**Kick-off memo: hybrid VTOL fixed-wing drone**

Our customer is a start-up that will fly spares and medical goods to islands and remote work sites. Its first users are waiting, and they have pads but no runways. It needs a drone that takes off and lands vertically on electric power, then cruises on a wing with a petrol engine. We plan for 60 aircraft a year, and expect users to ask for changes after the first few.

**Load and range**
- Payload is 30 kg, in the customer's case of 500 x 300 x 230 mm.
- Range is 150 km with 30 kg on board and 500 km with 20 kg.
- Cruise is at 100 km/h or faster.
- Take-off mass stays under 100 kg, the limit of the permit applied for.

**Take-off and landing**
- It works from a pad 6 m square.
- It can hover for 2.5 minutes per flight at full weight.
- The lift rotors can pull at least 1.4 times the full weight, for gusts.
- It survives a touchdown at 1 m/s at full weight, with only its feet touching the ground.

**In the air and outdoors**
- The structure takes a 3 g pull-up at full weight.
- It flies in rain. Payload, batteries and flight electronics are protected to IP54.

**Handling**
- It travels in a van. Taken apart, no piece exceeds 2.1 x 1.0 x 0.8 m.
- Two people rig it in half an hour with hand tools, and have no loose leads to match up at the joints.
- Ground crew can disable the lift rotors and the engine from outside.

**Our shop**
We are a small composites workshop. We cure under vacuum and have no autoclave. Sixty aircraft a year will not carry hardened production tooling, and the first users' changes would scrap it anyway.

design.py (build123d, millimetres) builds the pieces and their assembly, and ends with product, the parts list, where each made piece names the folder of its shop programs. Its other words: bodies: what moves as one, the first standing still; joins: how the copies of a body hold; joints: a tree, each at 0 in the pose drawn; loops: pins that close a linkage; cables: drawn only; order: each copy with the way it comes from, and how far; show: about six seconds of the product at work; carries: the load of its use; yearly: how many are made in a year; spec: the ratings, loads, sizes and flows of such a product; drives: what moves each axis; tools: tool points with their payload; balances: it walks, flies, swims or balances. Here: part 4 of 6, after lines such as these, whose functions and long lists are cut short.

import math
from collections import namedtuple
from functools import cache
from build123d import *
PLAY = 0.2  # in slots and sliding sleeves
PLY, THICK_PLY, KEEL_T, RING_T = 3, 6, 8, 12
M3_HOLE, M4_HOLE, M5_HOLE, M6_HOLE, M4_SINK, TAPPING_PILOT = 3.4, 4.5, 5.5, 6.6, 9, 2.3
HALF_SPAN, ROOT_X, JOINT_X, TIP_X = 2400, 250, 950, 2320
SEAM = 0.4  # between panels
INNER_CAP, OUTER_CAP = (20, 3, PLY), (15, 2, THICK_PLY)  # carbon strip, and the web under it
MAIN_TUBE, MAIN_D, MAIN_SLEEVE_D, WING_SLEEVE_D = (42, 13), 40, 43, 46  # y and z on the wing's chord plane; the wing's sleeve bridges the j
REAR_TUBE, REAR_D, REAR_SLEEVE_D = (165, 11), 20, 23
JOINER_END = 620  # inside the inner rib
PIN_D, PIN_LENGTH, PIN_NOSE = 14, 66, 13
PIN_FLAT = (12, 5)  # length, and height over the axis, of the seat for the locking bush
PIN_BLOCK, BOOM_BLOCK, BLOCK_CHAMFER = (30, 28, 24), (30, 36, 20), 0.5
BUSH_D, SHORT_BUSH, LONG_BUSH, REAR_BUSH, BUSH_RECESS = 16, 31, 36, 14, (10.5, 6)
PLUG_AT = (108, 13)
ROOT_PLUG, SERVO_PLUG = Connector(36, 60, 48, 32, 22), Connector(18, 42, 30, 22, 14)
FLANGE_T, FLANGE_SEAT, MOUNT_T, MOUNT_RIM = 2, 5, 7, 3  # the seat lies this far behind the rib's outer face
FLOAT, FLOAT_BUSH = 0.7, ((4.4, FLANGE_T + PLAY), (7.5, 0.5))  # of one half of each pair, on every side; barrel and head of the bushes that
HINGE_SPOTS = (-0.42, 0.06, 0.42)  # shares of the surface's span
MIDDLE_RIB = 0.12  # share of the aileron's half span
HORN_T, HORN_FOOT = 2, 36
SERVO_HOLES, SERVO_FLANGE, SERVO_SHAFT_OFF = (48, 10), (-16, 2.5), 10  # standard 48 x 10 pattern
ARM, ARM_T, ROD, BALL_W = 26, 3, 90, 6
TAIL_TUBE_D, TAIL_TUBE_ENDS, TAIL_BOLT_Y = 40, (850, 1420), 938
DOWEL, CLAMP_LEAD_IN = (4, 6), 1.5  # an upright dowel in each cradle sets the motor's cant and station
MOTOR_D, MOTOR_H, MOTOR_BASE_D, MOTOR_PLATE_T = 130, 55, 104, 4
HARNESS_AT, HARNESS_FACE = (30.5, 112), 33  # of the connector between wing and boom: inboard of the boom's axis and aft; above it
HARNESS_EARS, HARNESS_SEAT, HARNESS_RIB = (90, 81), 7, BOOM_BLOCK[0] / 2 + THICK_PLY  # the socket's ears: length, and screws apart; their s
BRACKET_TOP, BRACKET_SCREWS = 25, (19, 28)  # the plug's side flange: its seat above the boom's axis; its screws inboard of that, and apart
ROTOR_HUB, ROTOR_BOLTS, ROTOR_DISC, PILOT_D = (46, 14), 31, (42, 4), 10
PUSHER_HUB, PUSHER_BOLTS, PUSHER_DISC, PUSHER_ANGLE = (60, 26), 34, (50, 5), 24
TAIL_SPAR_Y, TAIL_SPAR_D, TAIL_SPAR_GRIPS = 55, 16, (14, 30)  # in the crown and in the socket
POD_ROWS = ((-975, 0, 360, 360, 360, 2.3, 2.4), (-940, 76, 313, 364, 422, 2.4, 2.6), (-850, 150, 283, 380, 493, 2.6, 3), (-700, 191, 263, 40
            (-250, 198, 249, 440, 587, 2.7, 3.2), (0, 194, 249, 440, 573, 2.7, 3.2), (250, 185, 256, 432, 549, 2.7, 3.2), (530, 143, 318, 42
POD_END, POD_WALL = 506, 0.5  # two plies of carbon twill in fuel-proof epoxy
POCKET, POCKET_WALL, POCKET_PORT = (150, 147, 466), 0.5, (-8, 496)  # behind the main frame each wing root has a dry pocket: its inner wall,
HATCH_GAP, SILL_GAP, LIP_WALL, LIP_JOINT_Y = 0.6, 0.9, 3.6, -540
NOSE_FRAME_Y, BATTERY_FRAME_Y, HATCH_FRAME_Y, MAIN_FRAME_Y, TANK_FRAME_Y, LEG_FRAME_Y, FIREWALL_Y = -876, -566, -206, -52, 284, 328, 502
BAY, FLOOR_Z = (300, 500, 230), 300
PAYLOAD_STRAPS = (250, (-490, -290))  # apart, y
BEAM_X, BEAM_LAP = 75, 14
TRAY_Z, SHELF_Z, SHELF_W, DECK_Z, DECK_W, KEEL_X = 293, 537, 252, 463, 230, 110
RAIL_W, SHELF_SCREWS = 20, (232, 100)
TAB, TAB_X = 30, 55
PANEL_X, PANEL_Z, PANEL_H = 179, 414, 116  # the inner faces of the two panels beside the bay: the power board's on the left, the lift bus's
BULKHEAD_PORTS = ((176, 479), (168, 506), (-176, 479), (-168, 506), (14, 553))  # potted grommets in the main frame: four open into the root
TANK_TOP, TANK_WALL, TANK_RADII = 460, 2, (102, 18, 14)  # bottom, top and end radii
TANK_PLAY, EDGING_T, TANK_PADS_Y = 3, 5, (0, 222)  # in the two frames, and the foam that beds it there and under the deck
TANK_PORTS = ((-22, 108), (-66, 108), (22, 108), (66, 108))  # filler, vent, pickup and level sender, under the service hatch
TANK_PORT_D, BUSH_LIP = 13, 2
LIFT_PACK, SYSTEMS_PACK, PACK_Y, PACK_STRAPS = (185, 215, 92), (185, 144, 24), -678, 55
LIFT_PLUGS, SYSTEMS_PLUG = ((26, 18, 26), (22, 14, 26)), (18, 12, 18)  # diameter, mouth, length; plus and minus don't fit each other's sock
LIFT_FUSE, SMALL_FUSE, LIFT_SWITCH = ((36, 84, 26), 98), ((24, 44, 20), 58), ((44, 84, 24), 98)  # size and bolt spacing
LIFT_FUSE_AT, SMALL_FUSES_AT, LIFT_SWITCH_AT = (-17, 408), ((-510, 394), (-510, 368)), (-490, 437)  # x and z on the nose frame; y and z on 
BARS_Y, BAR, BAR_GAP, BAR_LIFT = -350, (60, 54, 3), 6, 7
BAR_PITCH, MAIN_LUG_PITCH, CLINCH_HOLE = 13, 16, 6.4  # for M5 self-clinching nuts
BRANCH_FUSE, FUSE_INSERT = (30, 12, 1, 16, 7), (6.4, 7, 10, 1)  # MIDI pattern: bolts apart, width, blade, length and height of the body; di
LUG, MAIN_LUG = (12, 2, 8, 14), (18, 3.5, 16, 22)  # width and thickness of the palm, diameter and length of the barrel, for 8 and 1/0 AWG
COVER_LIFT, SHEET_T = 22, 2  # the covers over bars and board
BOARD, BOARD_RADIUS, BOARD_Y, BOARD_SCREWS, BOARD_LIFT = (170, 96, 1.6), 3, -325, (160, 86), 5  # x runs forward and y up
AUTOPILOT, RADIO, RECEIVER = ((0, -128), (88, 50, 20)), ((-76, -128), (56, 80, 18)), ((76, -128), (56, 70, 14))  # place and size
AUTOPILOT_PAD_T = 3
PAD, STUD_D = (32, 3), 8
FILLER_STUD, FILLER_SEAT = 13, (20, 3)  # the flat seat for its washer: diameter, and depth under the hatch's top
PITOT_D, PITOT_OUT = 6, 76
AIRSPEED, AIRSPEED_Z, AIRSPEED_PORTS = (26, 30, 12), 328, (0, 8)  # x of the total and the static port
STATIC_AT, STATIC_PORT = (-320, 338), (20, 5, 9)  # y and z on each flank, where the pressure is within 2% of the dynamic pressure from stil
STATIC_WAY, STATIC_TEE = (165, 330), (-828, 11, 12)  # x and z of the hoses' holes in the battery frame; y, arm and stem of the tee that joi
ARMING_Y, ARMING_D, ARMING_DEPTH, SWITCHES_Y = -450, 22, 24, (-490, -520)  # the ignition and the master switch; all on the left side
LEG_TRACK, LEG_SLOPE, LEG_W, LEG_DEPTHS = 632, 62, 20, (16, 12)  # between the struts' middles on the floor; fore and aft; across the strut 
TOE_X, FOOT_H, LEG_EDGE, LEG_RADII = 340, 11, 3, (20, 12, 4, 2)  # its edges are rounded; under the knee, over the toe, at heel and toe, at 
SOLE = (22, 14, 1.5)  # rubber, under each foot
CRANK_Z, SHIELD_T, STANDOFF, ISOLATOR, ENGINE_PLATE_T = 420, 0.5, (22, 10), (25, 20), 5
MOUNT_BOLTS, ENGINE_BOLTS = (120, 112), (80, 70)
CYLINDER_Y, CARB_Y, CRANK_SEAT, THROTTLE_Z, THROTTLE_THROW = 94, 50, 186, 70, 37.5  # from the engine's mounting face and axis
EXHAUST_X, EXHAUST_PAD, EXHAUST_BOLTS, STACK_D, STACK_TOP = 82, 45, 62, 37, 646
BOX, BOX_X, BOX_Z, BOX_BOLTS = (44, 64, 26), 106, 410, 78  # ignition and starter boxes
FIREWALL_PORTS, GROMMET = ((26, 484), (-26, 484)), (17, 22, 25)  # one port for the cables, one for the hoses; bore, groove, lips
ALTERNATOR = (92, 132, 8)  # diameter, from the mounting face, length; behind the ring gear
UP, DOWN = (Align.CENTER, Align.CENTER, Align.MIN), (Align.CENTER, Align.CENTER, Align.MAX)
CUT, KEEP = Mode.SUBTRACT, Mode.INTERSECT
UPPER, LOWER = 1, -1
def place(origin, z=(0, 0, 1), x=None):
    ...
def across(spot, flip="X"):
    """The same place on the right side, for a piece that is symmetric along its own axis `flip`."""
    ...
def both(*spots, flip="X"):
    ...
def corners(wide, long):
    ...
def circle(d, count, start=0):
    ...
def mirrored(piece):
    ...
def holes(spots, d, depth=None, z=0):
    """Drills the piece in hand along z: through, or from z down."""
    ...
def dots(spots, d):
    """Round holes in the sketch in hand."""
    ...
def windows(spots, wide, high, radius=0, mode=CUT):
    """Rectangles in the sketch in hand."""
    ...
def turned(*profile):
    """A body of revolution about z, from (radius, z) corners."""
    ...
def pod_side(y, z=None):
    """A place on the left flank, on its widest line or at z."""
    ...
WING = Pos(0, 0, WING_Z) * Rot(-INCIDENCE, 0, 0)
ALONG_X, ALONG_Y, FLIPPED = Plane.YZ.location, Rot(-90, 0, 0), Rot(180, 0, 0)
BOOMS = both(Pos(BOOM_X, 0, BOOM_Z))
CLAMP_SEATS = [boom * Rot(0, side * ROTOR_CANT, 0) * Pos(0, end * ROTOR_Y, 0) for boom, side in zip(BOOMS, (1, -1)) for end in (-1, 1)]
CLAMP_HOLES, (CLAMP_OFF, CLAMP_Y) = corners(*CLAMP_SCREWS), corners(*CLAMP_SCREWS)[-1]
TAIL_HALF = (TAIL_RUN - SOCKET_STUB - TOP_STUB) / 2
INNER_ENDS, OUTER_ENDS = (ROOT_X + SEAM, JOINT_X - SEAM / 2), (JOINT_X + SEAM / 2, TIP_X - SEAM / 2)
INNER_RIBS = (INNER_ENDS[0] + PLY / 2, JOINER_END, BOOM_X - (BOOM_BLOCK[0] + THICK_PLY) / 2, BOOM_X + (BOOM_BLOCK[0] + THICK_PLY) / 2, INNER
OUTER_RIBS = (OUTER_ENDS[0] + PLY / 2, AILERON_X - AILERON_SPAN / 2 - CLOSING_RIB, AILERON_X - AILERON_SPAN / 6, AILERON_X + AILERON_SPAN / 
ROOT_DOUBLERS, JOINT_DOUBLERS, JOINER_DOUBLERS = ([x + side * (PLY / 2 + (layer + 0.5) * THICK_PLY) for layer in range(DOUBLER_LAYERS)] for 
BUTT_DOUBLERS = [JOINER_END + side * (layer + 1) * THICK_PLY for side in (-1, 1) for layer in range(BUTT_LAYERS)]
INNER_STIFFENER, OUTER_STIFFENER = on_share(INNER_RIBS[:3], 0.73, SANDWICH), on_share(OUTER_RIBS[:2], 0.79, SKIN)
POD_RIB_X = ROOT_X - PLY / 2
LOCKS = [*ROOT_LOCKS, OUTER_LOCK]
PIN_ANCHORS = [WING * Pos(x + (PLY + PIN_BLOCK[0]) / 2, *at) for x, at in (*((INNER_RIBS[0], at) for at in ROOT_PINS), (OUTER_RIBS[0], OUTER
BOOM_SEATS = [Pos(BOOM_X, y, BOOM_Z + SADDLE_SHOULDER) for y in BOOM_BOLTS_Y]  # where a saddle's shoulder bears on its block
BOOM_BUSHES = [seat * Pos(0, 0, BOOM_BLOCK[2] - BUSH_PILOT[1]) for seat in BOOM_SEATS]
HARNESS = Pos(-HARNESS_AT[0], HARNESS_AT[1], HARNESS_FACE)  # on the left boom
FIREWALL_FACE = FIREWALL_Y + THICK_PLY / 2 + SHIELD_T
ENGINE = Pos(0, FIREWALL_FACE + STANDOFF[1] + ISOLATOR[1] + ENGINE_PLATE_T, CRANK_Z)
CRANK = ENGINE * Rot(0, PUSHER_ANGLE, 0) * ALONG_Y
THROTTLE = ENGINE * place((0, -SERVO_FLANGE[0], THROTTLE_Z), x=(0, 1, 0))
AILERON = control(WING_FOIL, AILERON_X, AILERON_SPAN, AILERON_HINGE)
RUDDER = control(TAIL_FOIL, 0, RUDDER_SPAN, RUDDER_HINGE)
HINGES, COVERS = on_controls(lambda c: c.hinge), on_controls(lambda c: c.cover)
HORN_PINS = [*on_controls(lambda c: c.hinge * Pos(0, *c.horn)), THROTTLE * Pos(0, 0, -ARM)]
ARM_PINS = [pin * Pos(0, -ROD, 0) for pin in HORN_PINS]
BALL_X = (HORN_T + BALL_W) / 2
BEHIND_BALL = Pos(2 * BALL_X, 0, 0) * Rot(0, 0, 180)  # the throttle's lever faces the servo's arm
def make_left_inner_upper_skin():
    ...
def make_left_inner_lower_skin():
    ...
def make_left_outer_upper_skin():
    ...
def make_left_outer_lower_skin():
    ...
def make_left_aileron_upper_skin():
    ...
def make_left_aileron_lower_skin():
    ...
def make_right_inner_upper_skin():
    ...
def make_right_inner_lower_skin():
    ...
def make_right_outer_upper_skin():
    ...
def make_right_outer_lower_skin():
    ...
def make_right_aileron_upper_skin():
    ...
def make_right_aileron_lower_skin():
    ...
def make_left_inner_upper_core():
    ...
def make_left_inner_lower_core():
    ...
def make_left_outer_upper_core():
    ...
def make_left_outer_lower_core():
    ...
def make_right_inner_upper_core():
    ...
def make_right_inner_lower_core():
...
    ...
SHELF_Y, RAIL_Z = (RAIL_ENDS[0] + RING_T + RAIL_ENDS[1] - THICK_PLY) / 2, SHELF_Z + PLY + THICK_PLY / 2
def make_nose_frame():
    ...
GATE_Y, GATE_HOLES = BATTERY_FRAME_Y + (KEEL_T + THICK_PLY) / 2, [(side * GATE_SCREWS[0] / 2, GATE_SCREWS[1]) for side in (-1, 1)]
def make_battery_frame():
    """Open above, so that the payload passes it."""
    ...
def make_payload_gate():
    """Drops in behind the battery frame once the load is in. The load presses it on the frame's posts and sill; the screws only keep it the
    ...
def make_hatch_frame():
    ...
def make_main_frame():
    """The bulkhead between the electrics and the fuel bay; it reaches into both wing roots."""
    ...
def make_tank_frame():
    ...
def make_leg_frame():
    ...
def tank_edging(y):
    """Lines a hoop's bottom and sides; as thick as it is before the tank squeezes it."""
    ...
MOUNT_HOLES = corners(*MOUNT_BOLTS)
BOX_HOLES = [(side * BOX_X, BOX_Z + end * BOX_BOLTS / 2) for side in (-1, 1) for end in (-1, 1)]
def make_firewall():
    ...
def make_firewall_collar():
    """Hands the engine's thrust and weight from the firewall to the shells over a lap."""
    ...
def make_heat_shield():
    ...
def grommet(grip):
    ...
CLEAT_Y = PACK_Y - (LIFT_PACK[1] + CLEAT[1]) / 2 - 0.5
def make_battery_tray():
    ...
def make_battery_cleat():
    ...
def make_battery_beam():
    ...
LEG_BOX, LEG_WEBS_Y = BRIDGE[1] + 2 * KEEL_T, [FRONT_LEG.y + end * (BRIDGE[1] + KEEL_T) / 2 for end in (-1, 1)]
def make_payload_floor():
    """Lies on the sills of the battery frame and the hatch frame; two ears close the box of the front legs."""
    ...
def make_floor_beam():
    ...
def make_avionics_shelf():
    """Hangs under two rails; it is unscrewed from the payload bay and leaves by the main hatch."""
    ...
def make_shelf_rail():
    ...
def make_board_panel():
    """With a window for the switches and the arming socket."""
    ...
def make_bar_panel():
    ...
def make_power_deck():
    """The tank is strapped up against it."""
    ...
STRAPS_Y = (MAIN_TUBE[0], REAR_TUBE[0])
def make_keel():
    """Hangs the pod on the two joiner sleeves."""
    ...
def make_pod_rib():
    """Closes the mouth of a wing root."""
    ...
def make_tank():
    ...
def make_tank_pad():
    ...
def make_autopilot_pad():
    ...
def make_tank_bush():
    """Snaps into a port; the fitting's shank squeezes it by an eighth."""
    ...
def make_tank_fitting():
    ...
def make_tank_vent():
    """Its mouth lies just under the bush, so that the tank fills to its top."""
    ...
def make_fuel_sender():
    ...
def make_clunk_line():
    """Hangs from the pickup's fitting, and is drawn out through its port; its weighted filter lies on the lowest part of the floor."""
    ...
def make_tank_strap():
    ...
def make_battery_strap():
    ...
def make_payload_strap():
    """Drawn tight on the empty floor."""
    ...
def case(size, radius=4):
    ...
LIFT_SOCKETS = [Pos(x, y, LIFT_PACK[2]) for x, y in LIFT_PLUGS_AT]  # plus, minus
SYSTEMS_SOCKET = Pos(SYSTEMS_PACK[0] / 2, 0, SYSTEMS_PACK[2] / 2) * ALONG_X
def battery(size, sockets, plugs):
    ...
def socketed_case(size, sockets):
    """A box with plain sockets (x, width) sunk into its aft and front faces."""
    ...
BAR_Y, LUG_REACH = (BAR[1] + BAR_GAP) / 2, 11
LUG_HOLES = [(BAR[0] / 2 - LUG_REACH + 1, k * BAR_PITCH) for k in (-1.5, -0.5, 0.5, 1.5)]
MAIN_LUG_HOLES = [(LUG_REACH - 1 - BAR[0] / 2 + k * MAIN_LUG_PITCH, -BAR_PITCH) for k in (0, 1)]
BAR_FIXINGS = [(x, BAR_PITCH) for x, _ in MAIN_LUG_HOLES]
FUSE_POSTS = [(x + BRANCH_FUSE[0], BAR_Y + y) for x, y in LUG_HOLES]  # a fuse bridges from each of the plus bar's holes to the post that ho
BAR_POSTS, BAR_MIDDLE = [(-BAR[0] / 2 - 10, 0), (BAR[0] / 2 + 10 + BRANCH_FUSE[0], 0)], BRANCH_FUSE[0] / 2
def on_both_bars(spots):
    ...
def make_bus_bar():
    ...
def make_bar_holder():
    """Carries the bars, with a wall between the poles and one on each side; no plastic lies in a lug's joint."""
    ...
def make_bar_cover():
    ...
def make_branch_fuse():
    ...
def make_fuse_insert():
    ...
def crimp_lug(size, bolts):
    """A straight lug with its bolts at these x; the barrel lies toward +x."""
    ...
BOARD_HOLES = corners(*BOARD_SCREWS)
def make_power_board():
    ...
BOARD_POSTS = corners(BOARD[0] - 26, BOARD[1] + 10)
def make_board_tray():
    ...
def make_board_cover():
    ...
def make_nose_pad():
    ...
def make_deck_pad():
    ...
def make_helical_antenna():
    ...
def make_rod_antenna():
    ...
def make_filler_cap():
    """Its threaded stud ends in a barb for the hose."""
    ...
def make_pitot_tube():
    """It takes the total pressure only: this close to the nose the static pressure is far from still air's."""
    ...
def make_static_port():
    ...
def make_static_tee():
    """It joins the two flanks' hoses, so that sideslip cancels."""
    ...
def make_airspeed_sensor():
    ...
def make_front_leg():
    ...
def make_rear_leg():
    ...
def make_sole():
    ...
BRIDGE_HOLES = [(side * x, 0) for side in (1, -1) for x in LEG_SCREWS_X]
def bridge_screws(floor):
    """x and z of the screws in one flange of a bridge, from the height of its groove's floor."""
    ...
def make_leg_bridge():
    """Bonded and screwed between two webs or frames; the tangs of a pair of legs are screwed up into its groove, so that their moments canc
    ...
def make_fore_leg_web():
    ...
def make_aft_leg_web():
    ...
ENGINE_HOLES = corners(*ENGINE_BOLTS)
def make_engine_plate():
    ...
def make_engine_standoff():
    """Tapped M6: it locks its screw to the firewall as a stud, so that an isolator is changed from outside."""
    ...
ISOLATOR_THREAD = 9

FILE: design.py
def make_isolator():
    r, length = ISOLATOR[0] / 2, ISOLATOR[1]
    with BuildPart() as part:
        add(turned((3, 0), (r, 0), (r, 2), (r - 1.5, length / 2), (r, length - 2), (r, length), (3, length), (3, length - ISOLATOR_THREAD), (0, length - ISOLATOR_THREAD), (0, ISOLATOR_THREAD), (3, ISOLATOR_THREAD)))
    return part.part


EXHAUST_HOLES = [(0, -EXHAUST_BOLTS / 2), (0, EXHAUST_BOLTS / 2)]
STARTER_Z, HEAD_X, FILTER_Z = -66, 130, 108


def make_engine():
    """Crankcase, two finned cylinders, reed block and carburettor; y runs aft from the mounting face."""
    fins = [corner for x in range(46, HEAD_X - 6, 7) for corner in ((31, x), (42, x), (42, x + 2.5), (31, x + 2.5))]
    cylinder = turned((0, 20), (31, 20), *fins, (31, HEAD_X - 4), (24, HEAD_X), (0, HEAD_X))
    with BuildPart() as part:
        add(turned((0, 0), (36, 0), (36, 30), (42, 36), (42, 122), (24, 132), (24, 141), (10.04, 141), (10.04, 20), (0, 20)).moved(ALONG_Y))
        with BuildSketch(Plane.XZ):
            RectangleRounded(ENGINE_BOLTS[0] + 16, ENGINE_BOLTS[1] + 16, 8)
            windows([(0, end * (ENGINE_BOLTS[1] / 2 + 9)) for end in (-1, 1)], 56, 14, 6)
            dots(ENGINE_HOLES, 6)
        extrude(amount=-12)
        for side in (-1, 1):
            add(cylinder.moved(Pos(0, CYLINDER_Y, 0) * Rot(0, side * 90, 0)))
            with Locations((side * EXHAUST_X, CYLINDER_Y, EXHAUST_PAD)):
                Box(30, EXHAUST_BOLTS + 14, 24, align=DOWN)
            holes([(side * EXHAUST_X, CYLINDER_Y + y) for _, y in EXHAUST_HOLES], 5, 14, EXHAUST_PAD)
            holes([(side * EXHAUST_X, CYLINDER_Y)], 22, 20, EXHAUST_PAD)
        with Locations((0, CARB_Y + 4, 30)):
            Box(50, 48, 24, align=UP)
        with Locations((0, CARB_Y, 54)):
            Box(40, 40, 36, align=UP)
            Cylinder(18, FILTER_Z - 54, align=UP)
        with Locations((0, 92, -40)):
            Box(24, 50, 10)
        with BuildSketch(Plane.XZ):
            with Locations((0, THROTTLE_Z)):
                Circle(3.04)
        extrude(amount=-CARB_Y - 16, mode=CUT)
    return part.part


def make_crankshaft():
    """Shaft, starter ring gear and propeller hub; z runs aft."""
    with BuildPart() as part:
        add(turned((0, 20.1), (10, 20.1), (10, 141.1), (25, 141.1), (25, CRANK_SEAT), (PILOT_D / 2, CRANK_SEAT), (PILOT_D / 2, CRANK_SEAT + 30), (0, CRANK_SEAT + 30)))
        with BuildSketch(Plane.XY.offset(142)):
            Polygon(*[circle(112 if k % 4 < 2 else 106, 216)[k] for k in range(216)], align=None)
            dots(circle(76, 6), 18)
        extrude(amount=6)
        holes(PUSHER_HOLES, 5, 18, CRANK_SEAT)
    return part.part


def make_starter_motor():
    with BuildPart() as part:
        add(turned((0, 60), (19, 60), (21, 62), (21, 122), (12, 126), (4, 126), (4, 131), (10, 131), (10, 139), (0, 139)))
    return part.part


def make_alternator():
    """Its stator, on the nose of the crankcase; the magnets are in the ring gear."""
    d, start, length = ALTERNATOR
    with BuildPart() as part:
        add(turned((24, start), (d / 2, start), (d / 2, start + length - 1), (d / 2 - 1, start + length), (24, start + length)))
    return part.part


def make_plug_cap():
    with BuildPart() as part:
        add(turned((0, 0), (9, 0), (9, 8), (11, 9), (11, 30), (8, 33), (0, 33)))
        with Locations((0, 0, 22)):
            Cylinder(6.5, 26, rotation=(90, 0, 0), align=UP)
    return part.part

def make_air_filter():
    with BuildPart() as part:
        add(turned((0, 0), (29, 0), (29, 5), (27, 5), (27, 27), (29, 27), (29, 31), (20, 35), (9, 35), (9, 43), (0, 43)))
    return part.part


def make_throttle_lever():
    return lever(-SERVO_FLANGE[0] + 2 * BALL_X - CARB_Y - 15, 2.5)


MUFFLER_FLANGE = 5


def make_muffler():
    r, top = STACK_D / 2, STACK_TOP - CRANK_Z - EXHAUST_PAD
    with BuildPart() as part:
        with BuildSketch():
            RectangleRounded(30, EXHAUST_BOLTS + 14, 7)
            dots(EXHAUST_HOLES, M5_HOLE)
            dots([(0, 0)], 22)
        extrude(amount=MUFFLER_FLANGE)
        add(turned((11, 4), (14, 4), (24, 16), (24, 62), (r, 74), (r, top), (r - 1.2, top), (r - 1.2, 73.6), (22.8, 61.6), (22.8, 16.5), (13.5, 5.3), (11, 5.3)))
    return part.part


BOX_LUG = 2


def lugged_box(size, bolts):
    body = case(size)
    with BuildPart() as part:
        add(body)
        with BuildSketch():
            RectangleRounded(20, bolts + 12, 6)
            dots([(0, -bolts / 2), (0, bolts / 2)], M4_HOLE)
        extrude(amount=BOX_LUG)
    return part.part


def make_arming_socket():
    r = ARMING_D / 2
    with BuildPart() as part:
        add(turned((0, -ARMING_DEPTH), (r, -ARMING_DEPTH), (r, 0.05), (r + 4, 0.05), (r + 4, 2), (r - 3, 2), (r - 3, -16), (0, -16)))
    return part.part


def make_arming_nut():
    with BuildPart() as part:
        with BuildSketch():
            RegularPolygon(ARMING_D / 2 + 4, 12)
            dots([(0, 0)], ARMING_D)
        extrude(amount=-5)
    return part.part


def make_arming_plug():
    with BuildPart() as part:
        add(turned((0, -16), (ARMING_D / 2 - 3, -16), (ARMING_D / 2 - 3, 6), (0, 6)))
        with BuildSketch(Plane.XZ):
            windows([(0, 11)], 18, 14, 5, Mode.ADD)
            windows([(0, 11)], 10, 6, 2.5)
        extrude(amount=2.5, both=True)
    return part.part


def make_stop_switch():
    with BuildPart() as part:
        add(turned((0, 0), (3, 0), (3, 8), (1.35, 8), (1.65, 16.5), (0.9, 17.7), (0, 17.7)))
        Box(13, 8, 10, align=DOWN)
        Box(10, 0.8, 15, align=DOWN)
    return part.part


def plain_nut(d, flats, high):
    with BuildPart() as part:
        with BuildSketch():
            RegularPolygon(flats / 2, 6, major_radius=False)
            dots([(0, 0)], d)
        extrude(amount=high)
    return part.part


# ---------------------------------------------------------------- standard parts

def screw(d, length, head, key):
    """The head's profile rises from the bearing face; key: width and depth of the hexagon socket."""
    with BuildPart() as part:
        add(turned((0, -length), (0.38 * d, -length), (d / 2, 0.12 * d - length), (d / 2, 0), *head, (0, head[-1][1])))
        with BuildSketch(Plane.XY.offset(head[-1][1])):
            RegularPolygon(key[0] / 2, 6, major_radius=False)
        extrude(amount=-key[1], mode=CUT)
    return part.part


def cap_screw(d, length):
    head, key = {3: (5.5, 2.5), 4: (7, 3), 5: (8.5, 4), 6: (10, 5)}[d]
    return screw(d, length, ((head / 2, 0), (head / 2, 0.9 * d), (head / 2 - 0.09 * d, d)), (key, 0.55 * d))


def button_screw(d, length):
    return screw(d, length, ((0.95 * d, 0), (0.95 * d, 0.08 * d), (0.78 * d, 0.33 * d), (0.42 * d, 0.55 * d)), (0.64 * d, 0.33 * d))


def sunk_screw(d, length):
    """From the top of its head down."""
    with BuildPart() as part:
        add(turned((0, -length), (0.38 * d, -length), (d / 2, 0.12 * d - length), (d / 2, -0.62 * d), (1.12 * d, 0), (0, 0)))
        with BuildSketch():
            RegularPolygon(0.32 * d, 6, major_radius=False)
        extrude(amount=-0.4 * d, mode=CUT)
    return part.part


def make_tapping_screw():
    with BuildPart() as part:
        add(turned((0, -9.5), (0.3, -9.5), (1.45, -7.2), (1.45, 0), (2.75, 0), (2.75, 1.4), (1.8, 2.4), (0, 2.4)))
        with Locations((0, 0, 2.4)):
            Box(2.8, 0.6, 2.6, mode=CUT)
            Box(0.6, 2.8, 2.6, mode=CUT)
    return part.part


def lock_nut(d):
    flats, high, whole = {3: (5.5, 2.4, 4), 4: (7, 3.2, 5), 5: (8, 4.7, 6.2)}[d]
    with BuildPart() as part:
        with BuildSketch():
            RegularPolygon(flats / 2, 6, major_radius=False)
        extrude(amount=high)
        Cylinder(0.46 * flats, whole, align=UP)
        holes([(0, 0)], d)
    return part.part


def sleeve(d, bore, length):
    """An insert, from z = 0 down."""
    with BuildPart() as part:
        Cylinder(d / 2, length, align=DOWN)
        holes([(0, 0)], bore)
    return part.part


def washer(d, bore, thickness):
    with BuildPart() as part:
        Cylinder(d / 2, thickness, align=UP)
        holes([(0, 0)], bore)
    return part.part


def make_clinch_nut():
    with BuildPart() as part:
        add(turned((2.5, -0.9), (CLINCH_HOLE / 2, -0.9), (CLINCH_HOLE / 2, 0), (4.35, 0), (4.35, 2), (2.5, 2)))
    return part.part


def make_dowel():
    with BuildPart() as part:
        Cylinder(DOWEL[0] / 2, DOWEL[1], align=UP)
        chamfer(part.edges().filter_by(GeomType.CIRCLE), 0.4)
    return part.part


ROD_LENGTH, NUT_PLATE_H = 65, 7


def make_pushrod():
    with BuildPart() as part:
        Cylinder(1.5, ROD_LENGTH, align=DOWN)
    return part.part


def make_nut_plate():
    with BuildPart() as part:
        add(turned((2, 0), (6.5, 0), (6.5, -1), (3.5, -1), (3.5, -NUT_PLATE_H), (2, -NUT_PLATE_H)))
    return part.part


# ---------------------------------------------------------------- the aircraft

UPRIGHT = Rot(90, 0, 0)  # stands a flat piece across the aircraft


def span_spots(x, at=(0, 0)):
    return both(WING * Pos(x, *at) * ALONG_X, flip="Z")


def stiffener_spots(web):
    return both(WING * stiffener_spot(web), flip="Z")


def spread(spots, offsets, z=0, turn=Location()):
    return [spot * Pos(x, y, z) * turn for spot in spots for x, y in offsets]


def lifted(spots, z, turn=Location()):
    return spread(spots, [(0, 0)], z, turn)


def copies(piece, spots):
    return [spot * piece for spot in spots]


POD_SLEEVE_END, OUTER_JOINER_END = POD_RIB_X + PLY / 2, OUTER_RIBS[1] + PLY / 2
INNER_LENGTH, INNER_MIDDLE = INNER_ENDS[1] - INNER_ENDS[0], sum(INNER_ENDS) / 2
ROOT_PLUGS, SERVO_PLUGS = both(WING * Pos(ROOT_X, *PLUG_AT) * ALONG_X), both(WING * Pos(INNER_ENDS[1], *PLUG_AT) * ALONG_X)
OTHER_SIDE = Pos(0, 0, SEAM) * FLIPPED  # from a joint's inner rib to its outer one
ROOT_MOUNTS, AILERON_MOUNTS = ([*spots, *(spot * OTHER_SIDE for spot in spots)] for spots in (ROOT_PLUGS, SERVO_PLUGS))  # for the sockets, then for the plugs
ROOT_SEATS, AILERON_SEATS = spread(ROOT_MOUNTS, flange_holes(ROOT_PLUG), -FLANGE_SEAT), spread(AILERON_MOUNTS, flange_holes(SERVO_PLUG), -FLANGE_SEAT)
TAIL_PLUGS = spread(BOOMS, [(0, TAIL_TUBE_ENDS[0])], turn=ALONG_Y)
SHORT_BUSHES, LONG_BUSHES, REAR_BUSHES = both(*lifted(LOCKS, PIN_FLAT[1])), both(BOOM_BUSHES[0]), both(BOOM_BUSHES[1])
TURNED_ROUND = Rot(0, 0, 180)
HARNESSES = [BOOMS[0] * HARNESS, across(BOOMS[0] * HARNESS) * TURNED_ROUND]
HARNESS_SEATS, BRACKETS = spread(HARNESSES, EAR_HOLES, HARNESS_SEAT, FLIPPED), spread(HARNESSES, [(HARNESS_AT[0], 0)], -HARNESS_FACE)
FIXED_SEATS, FLOATING_SEATS = ROOT_SEATS[:4] + AILERON_SEATS[:4] + spread(BRACKETS, BRACKET_HOLES, BRACKET_TOP), ROOT_SEATS[4:] + AILERON_SEATS[4:] + HARNESS_SEATS  # of the connectors' screws
CRADLES = spread([seat * Rot(0, 0, 180 * (k > 1)) for k, seat in enumerate(CLAMP_SEATS)], [(0, -CLAMP_Y), (0, CLAMP_Y)], turn=UPRIGHT)
HINGE_PLACES = [hinge * Pos(share * c.span, 0, 0) for hinge, c in zip(HINGES, (AILERON, AILERON, RUDDER, RUDDER)) for share in HINGE_SPOTS]
BALLS = [pin * Pos(BALL_X, 0, 0) for pair in zip(ARM_PINS, HORN_PINS) for pin in pair]
LINKS = [ball * Rot(180 * (k % 2), 0, 0) for k, ball in enumerate(BALLS)]
BALL_SCREW = Pos(HORN_T / 2 + BALL_W, 0, 0) * ALONG_X
SHELL_SCREWS = [boom * Pos(0, y, z) * FLIPPED for boom in BOOMS for y, z in BOOM_SCREWS]
TAIL_BOLTS, TAIL_SPAR_LENGTH = spread(BOOMS, [(0, TAIL_BOLT_Y)]), round(2 * TAIL_HALF + sum(TAIL_SPAR_GRIPS))
HATCH_FIXINGS = HATCH_SPOTS + SERVICE_SPOTS
SHELF_FIXINGS = spread([Pos(0, SHELF_Y, SHELF_Z)], corners(*SHELF_SCREWS), turn=FLIPPED)
GATE_FIXINGS = [Pos(x, BATTERY_FRAME_Y - KEEL_T / 2, z) * UPRIGHT for x, z in GATE_HOLES]
LEG_SPOTS = [Pos(0, leg.y, 0) * turn for leg in LEGS for turn in (Location(), TURNED_ROUND)]
BRIDGES = [Pos(0, leg.y, leg.top) for leg in LEGS]
BRIDGE_FIXINGS = spread([bridge * turn * UPRIGHT for bridge in BRIDGES for turn in (Location(), TURNED_ROUND)], bridge_screws(0), LEG_BOX / 2)
PACK = Pos(0, PACK_Y, TRAY_Z + PLY)
LIFT_PLUG_SPOTS, SYSTEMS_PLUG_SPOT = [PACK * spot for spot in LIFT_SOCKETS], PACK * Pos(0, 0, LIFT_PACK[2]) * SYSTEMS_SOCKET
SHELF = Pos(0, 0, SHELF_Z + PLY)


def on_panel(side, y, z=PANEL_Z):
    """A place on the left (1) or right panel, with z toward the bay and y up."""
    return place((side * PANEL_X, y, z), (-side, 0, 0), (0, -side, 0))


def on_nose_frame(x, z):
    return Pos(x, NOSE_FRAME_Y + THICK_PLY / 2, z) * ALONG_Y


# Lift fuse, systems fuse, starter fuse and lift switch
UNITS = [(spot * Rot(0, 0, -90), unit) for spot, unit in ((on_nose_frame(*LIFT_FUSE_AT), LIFT_FUSE), *((on_panel(1, *at), SMALL_FUSE) for at in SMALL_FUSES_AT), (on_panel(-1, *LIFT_SWITCH_AT), LIFT_SWITCH))]
UNIT_FIXINGS = [spot * Pos(0, end * bolts / 2, 0) for spot, (_, bolts) in UNITS for end in (-1, 1)]
BAR_HOLDER, BOARD_TRAY, BAR_TOP = on_panel(-1, BARS_Y), on_panel(1, BOARD_Y), BAR_LIFT + BAR[2]
BARS = [BAR_HOLDER * Pos(0, 0, BAR_LIFT + BAR[2] / 2) * turn * Pos(0, BAR_Y, 0) for turn in (Location(), FLIPPED)]
BRANCH_BOLTS, MAIN_LUG_BOLTS = (spread([BAR_HOLDER], on_both_bars(spots), BAR_TOP) for spots in (LUG_HOLES, MAIN_LUG_HOLES))
BRANCH_FUSES, FUSE_SEATS = BRANCH_BOLTS[:4], spread([BAR_HOLDER], FUSE_POSTS, BAR_TOP)
LUGS, FUSE_WASHERS = lifted(FUSE_SEATS, BRANCH_FUSE[2]) + BRANCH_BOLTS[4:], lifted(BRANCH_FUSES, BRANCH_FUSE[2])
MAIN_LUGS, LUG_WASHERS = lifted(MAIN_LUG_BOLTS[::2], 0, TURNED_ROUND), lifted(LUGS, LUG[1]) + lifted(MAIN_LUG_BOLTS, MAIN_LUG[1])
BAR_SEATS = spread([BAR_HOLDER], on_both_bars(BAR_FIXINGS), BAR_LIFT), spread([BAR_HOLDER], BAR_POSTS, COVER_LIFT)
BOARD_SPOT = BOARD_TRAY * Pos(0, 0, BOARD_LIFT)
BOARD_SEATS = spread([BOARD_SPOT], BOARD_HOLES), spread([BOARD_TRAY], BOARD_POSTS, COVER_LIFT)
SWITCHES = [pod_side(y) for y in SWITCHES_Y]
GROMMETS = [*(Pos(x, FIREWALL_Y - THICK_PLY / 2, z) * ALONG_Y for x, z in FIREWALL_PORTS), *(Pos(x, MAIN_FRAME_Y - (THICK_PLY + SHIELD_T) / 2, z) * ALONG_Y for x, z in BULKHEAD_PORTS)]
TANK_FITTINGS = [Pos(x, y, TANK_TOP + BUSH_LIP) for x, y in TANK_PORTS]
MOUNTS = [Pos(x, FIREWALL_FACE, CRANK_Z + z) * ALONG_Y for x, z in MOUNT_HOLES]
BOXES = [Pos(side * BOX_X, FIREWALL_FACE, BOX_Z) * ALONG_Y for side in (-1, 1)]
BOX_FIXINGS = [Pos(x, FIREWALL_FACE, z) * ALONG_Y for x, z in BOX_HOLES]
FIREWALL_FRONT = -SHIELD_T - THICK_PLY
MUFFLERS = both(ENGINE * Pos(EXHAUST_X, CYLINDER_Y, EXHAUST_PAD))
PLUG_CAPS = both(ENGINE * Pos(HEAD_X, CYLINDER_Y, 0) * Rot(0, 90, 0))
PUSHER_FACE = CRANK_SEAT + PUSHER_HUB[1]
ROTOR_FACE = MOTOR_H + ROTOR_HUB[1]
AIRSPEED_SPOT = on_nose_frame(0, AIRSPEED_Z)
STATIC_PORTS, TEE = both(pod_side(*STATIC_AT)), Pos(AIRSPEED_PORTS[1], STATIC_TEE[0], TRAY_Z + PLY)
PITOT = Pos(0, POD_ROWS[0][0] - PITOT_OUT, POD_ROWS[0][2]) * ALONG_Y

if __name__ == "__main__":
    assembly = Compound(children=[
        make_left_pod_shell(),  # Left pod shell-1
        make_right_pod_shell(),  # Right pod shell-1
        make_left_root_pocket(),  # Left root pocket-1
        make_right_root_pocket(),  # Right root pocket-1
        make_main_hatch(),  # Main hatch-1
        make_left_front_hatch_lip(),  # Left front hatch lip-1
        make_left_rear_hatch_lip(),  # Left rear hatch lip-1
        make_right_front_hatch_lip(),  # Right front hatch lip-1
        make_right_rear_hatch_lip(),  # Right rear hatch lip-1
        make_main_hatch_seal(),  # Main hatch seal-1
        make_service_hatch(),  # Service hatch-1
        make_service_hatch_lip(),  # Service hatch lip-1
        make_service_hatch_seal(),  # Service hatch seal-1
        *copies(make_nut_plate(), lifted(HATCH_FIXINGS, -LIP_INSET - LIP_WALL - 0.22)),  # Hatch nut plate
        *copies(button_screw(4, 16), HATCH_FIXINGS),  # Hatch screw
        Pos(0, NOSE_FRAME_Y, 0) * UPRIGHT * make_nose_frame(),  # Nose frame-1
        Pos(0, BATTERY_FRAME_Y, 0) * UPRIGHT * make_battery_frame(),  # Battery frame-1
        Pos(0, HATCH_FRAME_Y, 0) * UPRIGHT * make_hatch_frame(),  # Hatch frame-1
        Pos(0, MAIN_FRAME_Y, 0) * UPRIGHT * make_main_frame(),  # Main frame-1
        Pos(0, TANK_FRAME_Y, 0) * UPRIGHT * make_tank_frame(),  # Tank frame-1
        Pos(0, LEG_FRAME_Y, 0) * UPRIGHT * make_leg_frame(),  # Leg frame-1
        Pos(0, TANK_FRAME_Y, 0) * UPRIGHT * tank_edging(TANK_FRAME_Y),  # Tank frame edging-1
        Pos(0, LEG_FRAME_Y, 0) * UPRIGHT * tank_edging(LEG_FRAME_Y),  # Leg frame edging-1
        make_belly_lap(),  # Belly lap-1
        make_spine_lap(),  # Spine lap-1
        make_firewall_collar(),  # Firewall collar-1
        Pos(0, FIREWALL_Y, 0) * UPRIGHT * make_firewall(),  # Firewall-1
        Pos(0, FIREWALL_FACE - SHIELD_T / 2, 0) * UPRIGHT * make_heat_shield(),  # Heat shield-1
        *copies(grommet(THICK_PLY + SHIELD_T), GROMMETS),  # Grommet
        POCKET_GROMMET * grommet(POCKET_WALL),  # Pocket grommet-1
        Pos(0, 0, TRAY_Z + PLY / 2) * make_battery_tray(),  # Battery tray-1
        Pos(0, 0, FLOOR_Z + PLY / 2) * make_payload_floor(),  # Payload floor-1
        *copies(make_payload_strap(), [Pos(0, y, FLOOR_Z) for y in PAYLOAD_STRAPS[1]]),  # Payload strap
        Pos(0, GATE_Y, 0) * UPRIGHT * make_payload_gate(),  # Payload gate-1
        *copies(make_nut_plate(), lifted(GATE_FIXINGS, -KEEL_T - THICK_PLY)),  # Gate nut plate
        *copies(cap_screw(4, 25), GATE_FIXINGS),  # Gate screw
        Pos(0, CLEAT_Y, TRAY_Z + PLY + THICK_PLY / 2) * make_battery_cleat(),  # Battery cleat-1
        Pos(PANEL_X + THICK_PLY / 2, 0, 0) * ALONG_X * make_board_panel(),  # Board panel-1
        Pos(-PANEL_X - THICK_PLY / 2, 0, 0) * ALONG_X * make_bar_panel(),  # Bar panel-1
        Pos(0, SHELF_Y, SHELF_Z + PLY / 2) * make_avionics_shelf(),  # Avionics shelf-1
        *copies(make_shelf_rail(), [Pos(side * SHELF_SCREWS[0] / 2, SHELF_Y, RAIL_Z) for side in (-1, 1)]),  # Shelf rail
        *copies(make_nut_plate(), lifted(SHELF_FIXINGS, -PLY - THICK_PLY)),  # Shelf nut plate
        *copies(button_screw(4, 20), SHELF_FIXINGS),  # Shelf screw
        Pos(0, 0, DECK_Z + PLY / 2) * make_power_deck(),  # Power deck-1
        *copies(make_floor_beam(), both(Pos(BEAM_X, 0, 0) * ALONG_X, flip="Z")),  # Floor beam
        *copies(make_battery_beam(), both(Pos(TAB_X, 0, 0) * ALONG_X, flip="Z")),  # Battery beam
        *copies(make_keel(), both(Pos(KEEL_X, 0, 0) * ALONG_X, flip="Z")),  # Keel
        *copies(make_pod_rib(), span_spots(POD_RIB_X)),  # Pod rib
        span_spots(0, MAIN_TUBE)[0] * tube(MAIN_SLEEVE_D, MAIN_D + PLAY, 2 * POD_SLEEVE_END),  # Pod main sleeve-1
        span_spots(0, REAR_TUBE)[0] * tube(REAR_SLEEVE_D, REAR_D + PLAY, 2 * POD_SLEEVE_END),  # Pod rear sleeve-1
        *copies(panel_socket(ROOT_PLUG), ROOT_PLUGS),  # Root socket
        make_tank(),  # Tank-1
        *copies(make_tank_pad(), [Pos(0, y, (TANK_TOP + DECK_Z) / 2) for y in TANK_PADS_Y]),  # Tank pad
        *copies(make_tank_strap(), [Pos(0, y, 0) for y in STRAPS_Y]),  # Tank strap
        *copies(make_tank_bush(), TANK_FITTINGS),  # Tank bush
        *copies(make_tank_fitting(), TANK_FITTINGS[::2]),  # Tank fitting
        TANK_FITTINGS[1] * make_tank_vent(),  # Tank vent-1
        TANK_FITTINGS[3] * make_fuel_sender(),  # Fuel sender-1
        Pos(TANK_PORTS[2][0], 0, 0) * make_clunk_line(),  # Clunk line-1
        PACK * battery(LIFT_PACK, LIFT_SOCKETS, LIFT_PLUGS),  # Lift battery-1
        LIFT_PLUG_SPOTS[0] * plug(*LIFT_PLUGS[0], 0),  # Lift battery plug-1
        LIFT_PLUG_SPOTS[1] * plug(*LIFT_PLUGS[1], 0),  # Lift battery minus plug-1
        PACK * Pos(0, 0, LIFT_PACK[2]) * battery(SYSTEMS_PACK, [SYSTEMS_SOCKET], [SYSTEMS_PLUG]),  # Systems battery-1
        SYSTEMS_PLUG_SPOT * plug(*SYSTEMS_PLUG, 0),  # Systems battery plug-1
        UNITS[0][0] * lugged_box(*LIFT_FUSE),  # Lift fuse-1
        UNITS[1][0] * lugged_box(*SMALL_FUSE),  # Systems fuse-1
        UNITS[2][0] * lugged_box(*SMALL_FUSE),  # Starter fuse-1
        UNITS[3][0] * lugged_box(*LIFT_SWITCH),  # Lift switch-1
        *copies(button_screw(4, 20), lifted(UNIT_FIXINGS, BOX_LUG)),  # Fuse screw
        *copies(make_nut_plate(), lifted(UNIT_FIXINGS, -THICK_PLY)),  # Fuse nut plate
        *copies(make_battery_strap(), spread([PACK], [(0, -PACK_STRAPS), (0, PACK_STRAPS)])),  # Battery strap
        SHELF * Pos(*AUTOPILOT[0], AUTOPILOT_PAD_T / 2) * make_autopilot_pad(),  # Autopilot pad-1
        SHELF * Pos(*AUTOPILOT[0], AUTOPILOT_PAD_T) * socketed_case(AUTOPILOT[1], ((-30, 10), (-14, 12), (14, 12), (30, 10))),  # Autopilot-1
        SHELF * Pos(*RADIO[0]) * socketed_case(RADIO[1], ((-12, 7), (14, 10))),  # Telemetry radio-1
        SHELF * Pos(*RECEIVER[0]) * socketed_case(RECEIVER[1], ((-14, 10), (12, 7))),  # Satellite receiver-1
        AIRSPEED_SPOT * make_airspeed_sensor(),  # Airspeed sensor-1
        PITOT * make_pitot_tube(),  # Pitot tube-1
        *copies(make_static_port(), STATIC_PORTS),  # Static port
        TEE * make_static_tee(),  # Static tee-1
        BAR_HOLDER * make_bar_holder(),  # Bar holder-1
        *copies(sleeve(4, 3, 4), BAR_SEATS[0] + BAR_SEATS[1]),  # Bar insert
        *copies(make_bus_bar(), BARS),  # Bus bar
        *copies(make_clinch_nut(), lifted(BRANCH_BOLTS + MAIN_LUG_BOLTS, -BAR[2], FLIPPED)),  # Lug nut
        *copies(make_fuse_insert(), FUSE_SEATS),  # Fuse insert
        *copies(make_branch_fuse(), BRANCH_FUSES),  # Branch fuse
        *copies(crimp_lug(LUG, [0]), LUGS),  # Cable lug
        *copies(crimp_lug(MAIN_LUG, [0, -MAIN_LUG_PITCH]), MAIN_LUGS),  # Main lug
        *copies(washer(10, 5.3, 0.5), LUG_WASHERS + FUSE_WASHERS),  # Lug washer
        *copies(cap_screw(5, 10), lifted(LUG_WASHERS, 0.5)),  # Lug screw
        *copies(cap_screw(5, 8), lifted(FUSE_WASHERS, 0.5)),  # Branch fuse screw
        BAR_HOLDER * Pos(BAR_MIDDLE, 0, COVER_LIFT + SHEET_T / 2) * make_bar_cover(),  # Bar cover-1
        *copies(button_screw(3, 8), lifted(BAR_SEATS[0], BAR[2]) + lifted(BAR_SEATS[1], SHEET_T)),  # Bar screw
        BOARD_TRAY * make_board_tray(),  # Board tray-1
        *copies(sleeve(4, 3, 4), BOARD_SEATS[0] + BOARD_SEATS[1]),  # Board insert
        BOARD_SPOT * make_power_board(),  # Power board-1
        BOARD_TRAY * Pos(0, 0, COVER_LIFT + SHEET_T / 2) * make_board_cover(),  # Board cover-1
        *copies(button_screw(3, 6), lifted(BOARD_SEATS[0], BOARD[2]) + lifted(BOARD_SEATS[1], SHEET_T)),  # Board screw
        pod_side(ARMING_Y) * make_arming_socket(),  # Arming socket-1
        pod_side(ARMING_Y) * Pos(0, 0, -POD_WALL - 0.8) * make_arming_nut(),  # Arming nut-1
        pod_side(ARMING_Y) * make_arming_plug(),  # Arming plug-1
        SWITCHES[0] * Pos(0, 0, -POD_WALL - 0.03) * make_stop_switch(),  # Ignition switch-1
        SWITCHES[1] * Pos(0, 0, -POD_WALL - 0.03) * make_stop_switch(),  # Master switch-1
        *copies(plain_nut(6, 10, 3), SWITCHES),  # Switch nut
        PAD_SPOTS[0] * make_nose_pad(),  # Nose pad-1
        *copies(make_deck_pad(), PAD_SPOTS[1:]),  # Deck pad
        *copies(make_helical_antenna(), lifted(PAD_SPOTS[:2], PAD[1])),  # Helical antenna
        PAD_SPOTS[2] * Pos(0, 0, PAD[1]) * make_rod_antenna(),  # Rod antenna-1
        PAD_SPOTS[3] * Pos(0, 0, PAD[1]) * make_filler_cap(),  # Fuel filler-1
        PAD_SPOTS[3] * make_filler_seat(),  # Filler seat-1
        PAD_SPOTS[3] * Pos(0, 0, -FILLER_SEAT[1]) * FLIPPED * washer(16, 8.4, 1.6),  # Filler washer-1
        PAD_SPOTS[3] * Pos(0, 0, -FILLER_SEAT[1] - 1.6) * FLIPPED * plain_nut(STUD_D, 13, 4),  # Filler nut-1

        *copies(make_front_leg(), lifted(LEG_SPOTS[:2], 0, UPRIGHT)),  # Front leg
        *copies(make_rear_leg(), lifted(LEG_SPOTS[2:], 0, UPRIGHT)),  # Rear leg
        *copies(make_sole(), spread(LEG_SPOTS, [(TOE_X - LEG_RADII[2] - SOLE[0] / 2, 0)], SOLE[2] / 2)),  # Sole
        Pos(0, LEG_WEBS_Y[0], 0) * UPRIGHT * make_fore_leg_web(),  # Fore leg web-1
        Pos(0, LEG_WEBS_Y[1], 0) * UPRIGHT * make_aft_leg_web(),  # Aft leg web-1
        *copies(make_leg_bridge(), BRIDGES),  # Leg bridge
        *copies(washer(9, 4.3, 0.8), BRIDGE_FIXINGS),  # Bridge washer
        *copies(cap_screw(4, 16), lifted(BRIDGE_FIXINGS, 0.8)),  # Bridge screw
        *copies(cap_screw(6, 25), spread(BRIDGES, BRIDGE_HOLES, -LEG_DEPTHS[0], FLIPPED)),  # Leg screw

        *copies(make_engine_standoff(), MOUNTS),  # Engine standoff
        *copies(make_isolator(), lifted(MOUNTS, STANDOFF[1])),  # Isolator
        *copies(washer(12, 6.4, 1.6), lifted(MOUNTS, FIREWALL_FRONT, FLIPPED)),  # Firewall washer
        *copies(cap_screw(6, 25), lifted(MOUNTS, FIREWALL_FRONT - 1.6, FLIPPED)),  # Firewall screw
        ENGINE * Pos(0, -ENGINE_PLATE_T / 2, 0) * UPRIGHT * make_engine_plate(),  # Engine plate-1

        *copies(cap_screw(6, 12), lifted(MOUNTS, STANDOFF[1] + ISOLATOR[1] + ENGINE_PLATE_T)),  # Isolator screw
        *copies(cap_screw(6, 16), spread([ENGINE * UPRIGHT], ENGINE_HOLES, ENGINE_PLATE_T)),  # Engine screw
        ENGINE * make_engine(),  # Engine-1
        CRANK * make_crankshaft(),  # Crankshaft-1
        ENGINE * Pos(0, 0, STARTER_Z) * ALONG_Y * make_starter_motor(),  # Starter motor-1
        ENGINE * ALONG_Y * make_alternator(),  # Alternator-1
        *copies(make_plug_cap(), PLUG_CAPS),  # Plug cap
        ENGINE * Pos(0, CARB_Y, FILTER_Z) * make_air_filter(),  # Air filter-1
        THROTTLE * BEHIND_BALL * make_throttle_lever(),  # Throttle lever-1
        *copies(make_muffler(), MUFFLERS),  # Muffler
        *copies(cap_screw(5, 16), spread(MUFFLERS, EXHAUST_HOLES, MUFFLER_FLANGE)),  # Muffler screw
        BOXES[0] * lugged_box(BOX, BOX_BOLTS),  # Ignition box-1
        BOXES[1] * lugged_box(BOX, BOX_BOLTS),  # Starter controller-1
        *copies(cap_screw(4, 20), lifted(BOX_FIXINGS, BOX_LUG)),  # Box screw
        *copies(make_nut_plate(), lifted(BOX_FIXINGS, FIREWALL_FRONT)),  # Box nut plate
        CRANK * Pos(0, 0, PUSHER_FACE) * FLIPPED * make_pusher_propeller(),  # Pusher propeller-1
        CRANK * Pos(0, 0, PUSHER_FACE) * make_pusher_disc(),  # Pusher disc-1
        *copies(cap_screw(5, 45), spread([CRANK], PUSHER_HOLES, PUSHER_FACE + PUSHER_DISC[1])),  # Pusher screw

        span_spots(0, MAIN_TUBE)[0] * tube(MAIN_D, MAIN_D - 6, 2 * JOINER_END - 1),  # Main joiner-1
        span_spots(0, REAR_TUBE)[0] * tube(REAR_D, REAR_D - 4, 2 * JOINER_END - 1),  # Rear joiner-1
        WING * make_left_inner_upper_skin(),  # Left inner upper skin-1
        WING * make_left_inner_lower_skin(),  # Left inner lower skin-1
        WING * make_right_inner_upper_skin(),  # Right inner upper skin-1
        WING * make_right_inner_lower_skin(),  # Right inner lower skin-1
        WING * make_left_inner_upper_core(),  # Left inner upper core-1
        WING * make_left_inner_lower_core(),  # Left inner lower core-1
        WING * make_right_inner_upper_core(),  # Right inner upper core-1
        WING * make_right_inner_lower_core(),  # Right inner lower core-1
        WING * make_left_inner_upper_lining(),  # Left inner upper lining-1
        WING * make_left_inner_lower_lining(),  # Left inner lower lining-1
        WING * make_right_inner_upper_lining(),  # Right inner upper lining-1
        WING * make_right_inner_lower_lining(),  # Right inner lower lining-1
        *copies(make_inner_web(), both(WING * web_spot(INNER_RIBS), flip="Z")),  # Inner web
        *copies(spar_cap(INNER_RIBS, INNER_CAP), both(*(WING * cap_spot(INNER_RIBS, INNER_CAP, side) for side in (UPPER, LOWER)))),  # Inner spar cap
        *copies(make_root_rib(), span_spots(INNER_RIBS[0])),  # Root rib
        *copies(make_inner_rib(), span_spots(INNER_RIBS[1])),  # Inner rib
        *copies(make_inboard_boom_rib(), span_spots(INNER_RIBS[2])),  # Inboard boom rib
        *copies(make_outboard_boom_rib(), span_spots(INNER_RIBS[3])),  # Outboard boom rib
        *copies(make_inner_joint_rib(), span_spots(INNER_RIBS[4])),  # Inner joint rib
        *copies(make_root_doubler(), both(*(WING * Pos(x, 0, 0) * ALONG_X for x in ROOT_DOUBLERS), flip="Z")),  # Root doubler
        *copies(make_butt_doubler(), both(*(WING * Pos(x, 0, 0) * ALONG_X for x in BUTT_DOUBLERS), flip="Z")),  # Butt doubler
        *copies(make_inner_rear_stiffener(), stiffener_spots(INNER_STIFFENER)),  # Inner rear stiffener
        WING * wing_nose_lap(INNER_RIBS),  # Left inner nose lap-1
        WING * mirrored(wing_nose_lap(INNER_RIBS)),  # Right inner nose lap-1
        *copies(tube(WING_SLEEVE_D, MAIN_D + PLAY, INNER_LENGTH), span_spots(INNER_MIDDLE, MAIN_TUBE)),  # Wing main sleeve
        *copies(tube(REAR_SLEEVE_D, REAR_D + PLAY, INNER_LENGTH), span_spots(INNER_MIDDLE, REAR_TUBE)),  # Wing rear sleeve
        *copies(make_boom_block(), both(*lifted(BOOM_SEATS, BOOM_BLOCK[2] / 2))),  # Boom block
        *copies(make_pin_block(), both(*LOCKS, *PIN_ANCHORS)),  # Pin block
        *copies(make_wing_pin(), both(*spread(LOCKS, [(-PIN_NOSE, 0)], turn=ALONG_X))),  # Wing pin
        *copies(make_short_bush(), SHORT_BUSHES),  # Short bush
        *copies(make_long_bush(), LONG_BUSHES),  # Long bush
        *copies(make_rear_bush(), REAR_BUSHES),  # Rear bush
        *copies(cap_screw(6, 35), lifted(SHORT_BUSHES, SHORT_BUSH - BUSH_RECESS[1])),  # Wing screw
        *copies(cap_screw(6, 55), lifted(LONG_BUSHES, LONG_BUSH - BUSH_RECESS[1])),  # Boom screw
        *copies(cap_screw(6, 35), lifted(REAR_BUSHES, REAR_BUSH - BUSH_RECESS[1])),  # Rear boom screw
        *copies(panel_plug(ROOT_PLUG), ROOT_PLUGS),  # Root plug
        *copies(make_harness_socket(), HARNESSES),  # Harness socket
        *copies(panel_socket(SERVO_PLUG), SERVO_PLUGS),  # Aileron socket
        *copies(panel_plug(SERVO_PLUG), SERVO_PLUGS),  # Aileron plug
        *copies(make_root_mount(), ROOT_MOUNTS),  # Root mount
        *copies(make_aileron_mount(), AILERON_MOUNTS),  # Aileron mount
        *copies(make_harness_mount(), HARNESSES),  # Harness mount
        *copies(make_float_bush(), FLOATING_SEATS[:4]),  # Root plug bush
        *copies(make_float_bush(), FLOATING_SEATS[4:8]),  # Aileron plug bush
        *copies(make_float_bush(), FLOATING_SEATS[8:]),  # Harness socket bush
        *copies(sleeve(4, 3, 4), FIXED_SEATS + FLOATING_SEATS),  # Connector insert
        *copies(button_screw(3, 8), lifted(FIXED_SEATS, FLANGE_T) + lifted(FLOATING_SEATS, FLOAT_BUSH[0][1] + FLOAT_BUSH[1][1])),  # Connector screw

        WING * make_left_outer_upper_skin(),  # Left outer upper skin-1
        WING * make_left_outer_lower_skin(),  # Left outer lower skin-1
        WING * make_right_outer_upper_skin(),  # Right outer upper skin-1
        WING * make_right_outer_lower_skin(),  # Right outer lower skin-1
        WING * make_left_outer_upper_core(),  # Left outer upper core-1
        WING * make_left_outer_lower_core(),  # Left outer lower core-1
        WING * make_right_outer_upper_core(),  # Right outer upper core-1
        WING * make_right_outer_lower_core(),  # Right outer lower core-1
        WING * make_left_outer_upper_lining(),  # Left outer upper lining-1
        WING * make_left_outer_lower_lining(),  # Left outer lower lining-1
        WING * make_right_outer_upper_lining(),  # Right outer upper lining-1
        WING * make_right_outer_lower_lining(),  # Right outer lower lining-1
        *copies(make_outer_web(), both(WING * web_spot(OUTER_RIBS), flip="Z")),  # Outer web
        *copies(spar_cap(OUTER_RIBS, OUTER_CAP), both(*(WING * cap_spot(OUTER_RIBS, OUTER_CAP, side) for side in (UPPER, LOWER)))),  # Outer spar cap
        *copies(make_outer_joint_rib(), span_spots(OUTER_RIBS[0])),  # Outer joint rib
        *copies(make_joiner_rib(), span_spots(OUTER_RIBS[1])),  # Joiner rib
        *copies(make_joint_doubler(), both(*(WING * Pos(x, 0, 0) * ALONG_X for x in JOINT_DOUBLERS), flip="Z")),  # Joint doubler
        *copies(make_joiner_doubler(), both(*(WING * Pos(x, 0, 0) * ALONG_X for x in JOINER_DOUBLERS), flip="Z")),  # Joiner doubler
        *copies(make_inboard_servo_rib(), span_spots(OUTER_RIBS[2])),  # Inboard servo rib
        *copies(make_outboard_servo_rib(), span_spots(OUTER_RIBS[3])),  # Outboard servo rib
        *copies(make_tip_rib(), span_spots(OUTER_RIBS[4])),  # Tip rib
        *copies(make_outer_rear_stiffener(), stiffener_spots(OUTER_STIFFENER)),  # Outer rear stiffener
        WING * wing_nose_lap(OUTER_RIBS),  # Left outer nose lap-1
        WING * mirrored(wing_nose_lap(OUTER_RIBS)),  # Right outer nose lap-1
        *copies(tube(MAIN_D, MAIN_D - 4, OUTER_JOINER_END - JOINER_END), span_spots((OUTER_JOINER_END + JOINER_END) / 2, MAIN_TUBE)),  # Outer main joiner
        *copies(tube(REAR_D, REAR_D - 3, OUTER_JOINER_END - JOINER_END), span_spots((OUTER_JOINER_END + JOINER_END) / 2, REAR_TUBE)),  # Outer rear joiner
        *copies(make_aileron_web(), both(WING * hinge_web_spot(AILERON), flip="Z")),  # Aileron web
        WING * make_left_wing_tip(),  # Left wing tip-1
        WING * make_right_wing_tip(),  # Right wing tip-1
        WING * make_left_aileron_upper_skin(),  # Left aileron upper skin-1
        WING * make_left_aileron_lower_skin(),  # Left aileron lower skin-1
        WING * make_right_aileron_upper_skin(),  # Right aileron upper skin-1
        WING * make_right_aileron_lower_skin(),  # Right aileron lower skin-1
        *copies(make_aileron_spar(), both(WING * surface_spar_spot(AILERON), flip="Z")),  # Aileron spar
        *copies(make_aileron_root_rib(), span_spots(surface_rib_x(AILERON, -1))),  # Aileron root rib
        *copies(make_aileron_middle_rib(), span_spots(surface_rib_x(AILERON, MIDDLE_RIB))),  # Aileron middle rib
        *copies(make_aileron_tip_rib(), span_spots(surface_rib_x(AILERON, 1))),  # Aileron tip rib
        *copies(make_aileron_horn(), lifted(HINGES[:2], 0, ALONG_X)),  # Aileron horn
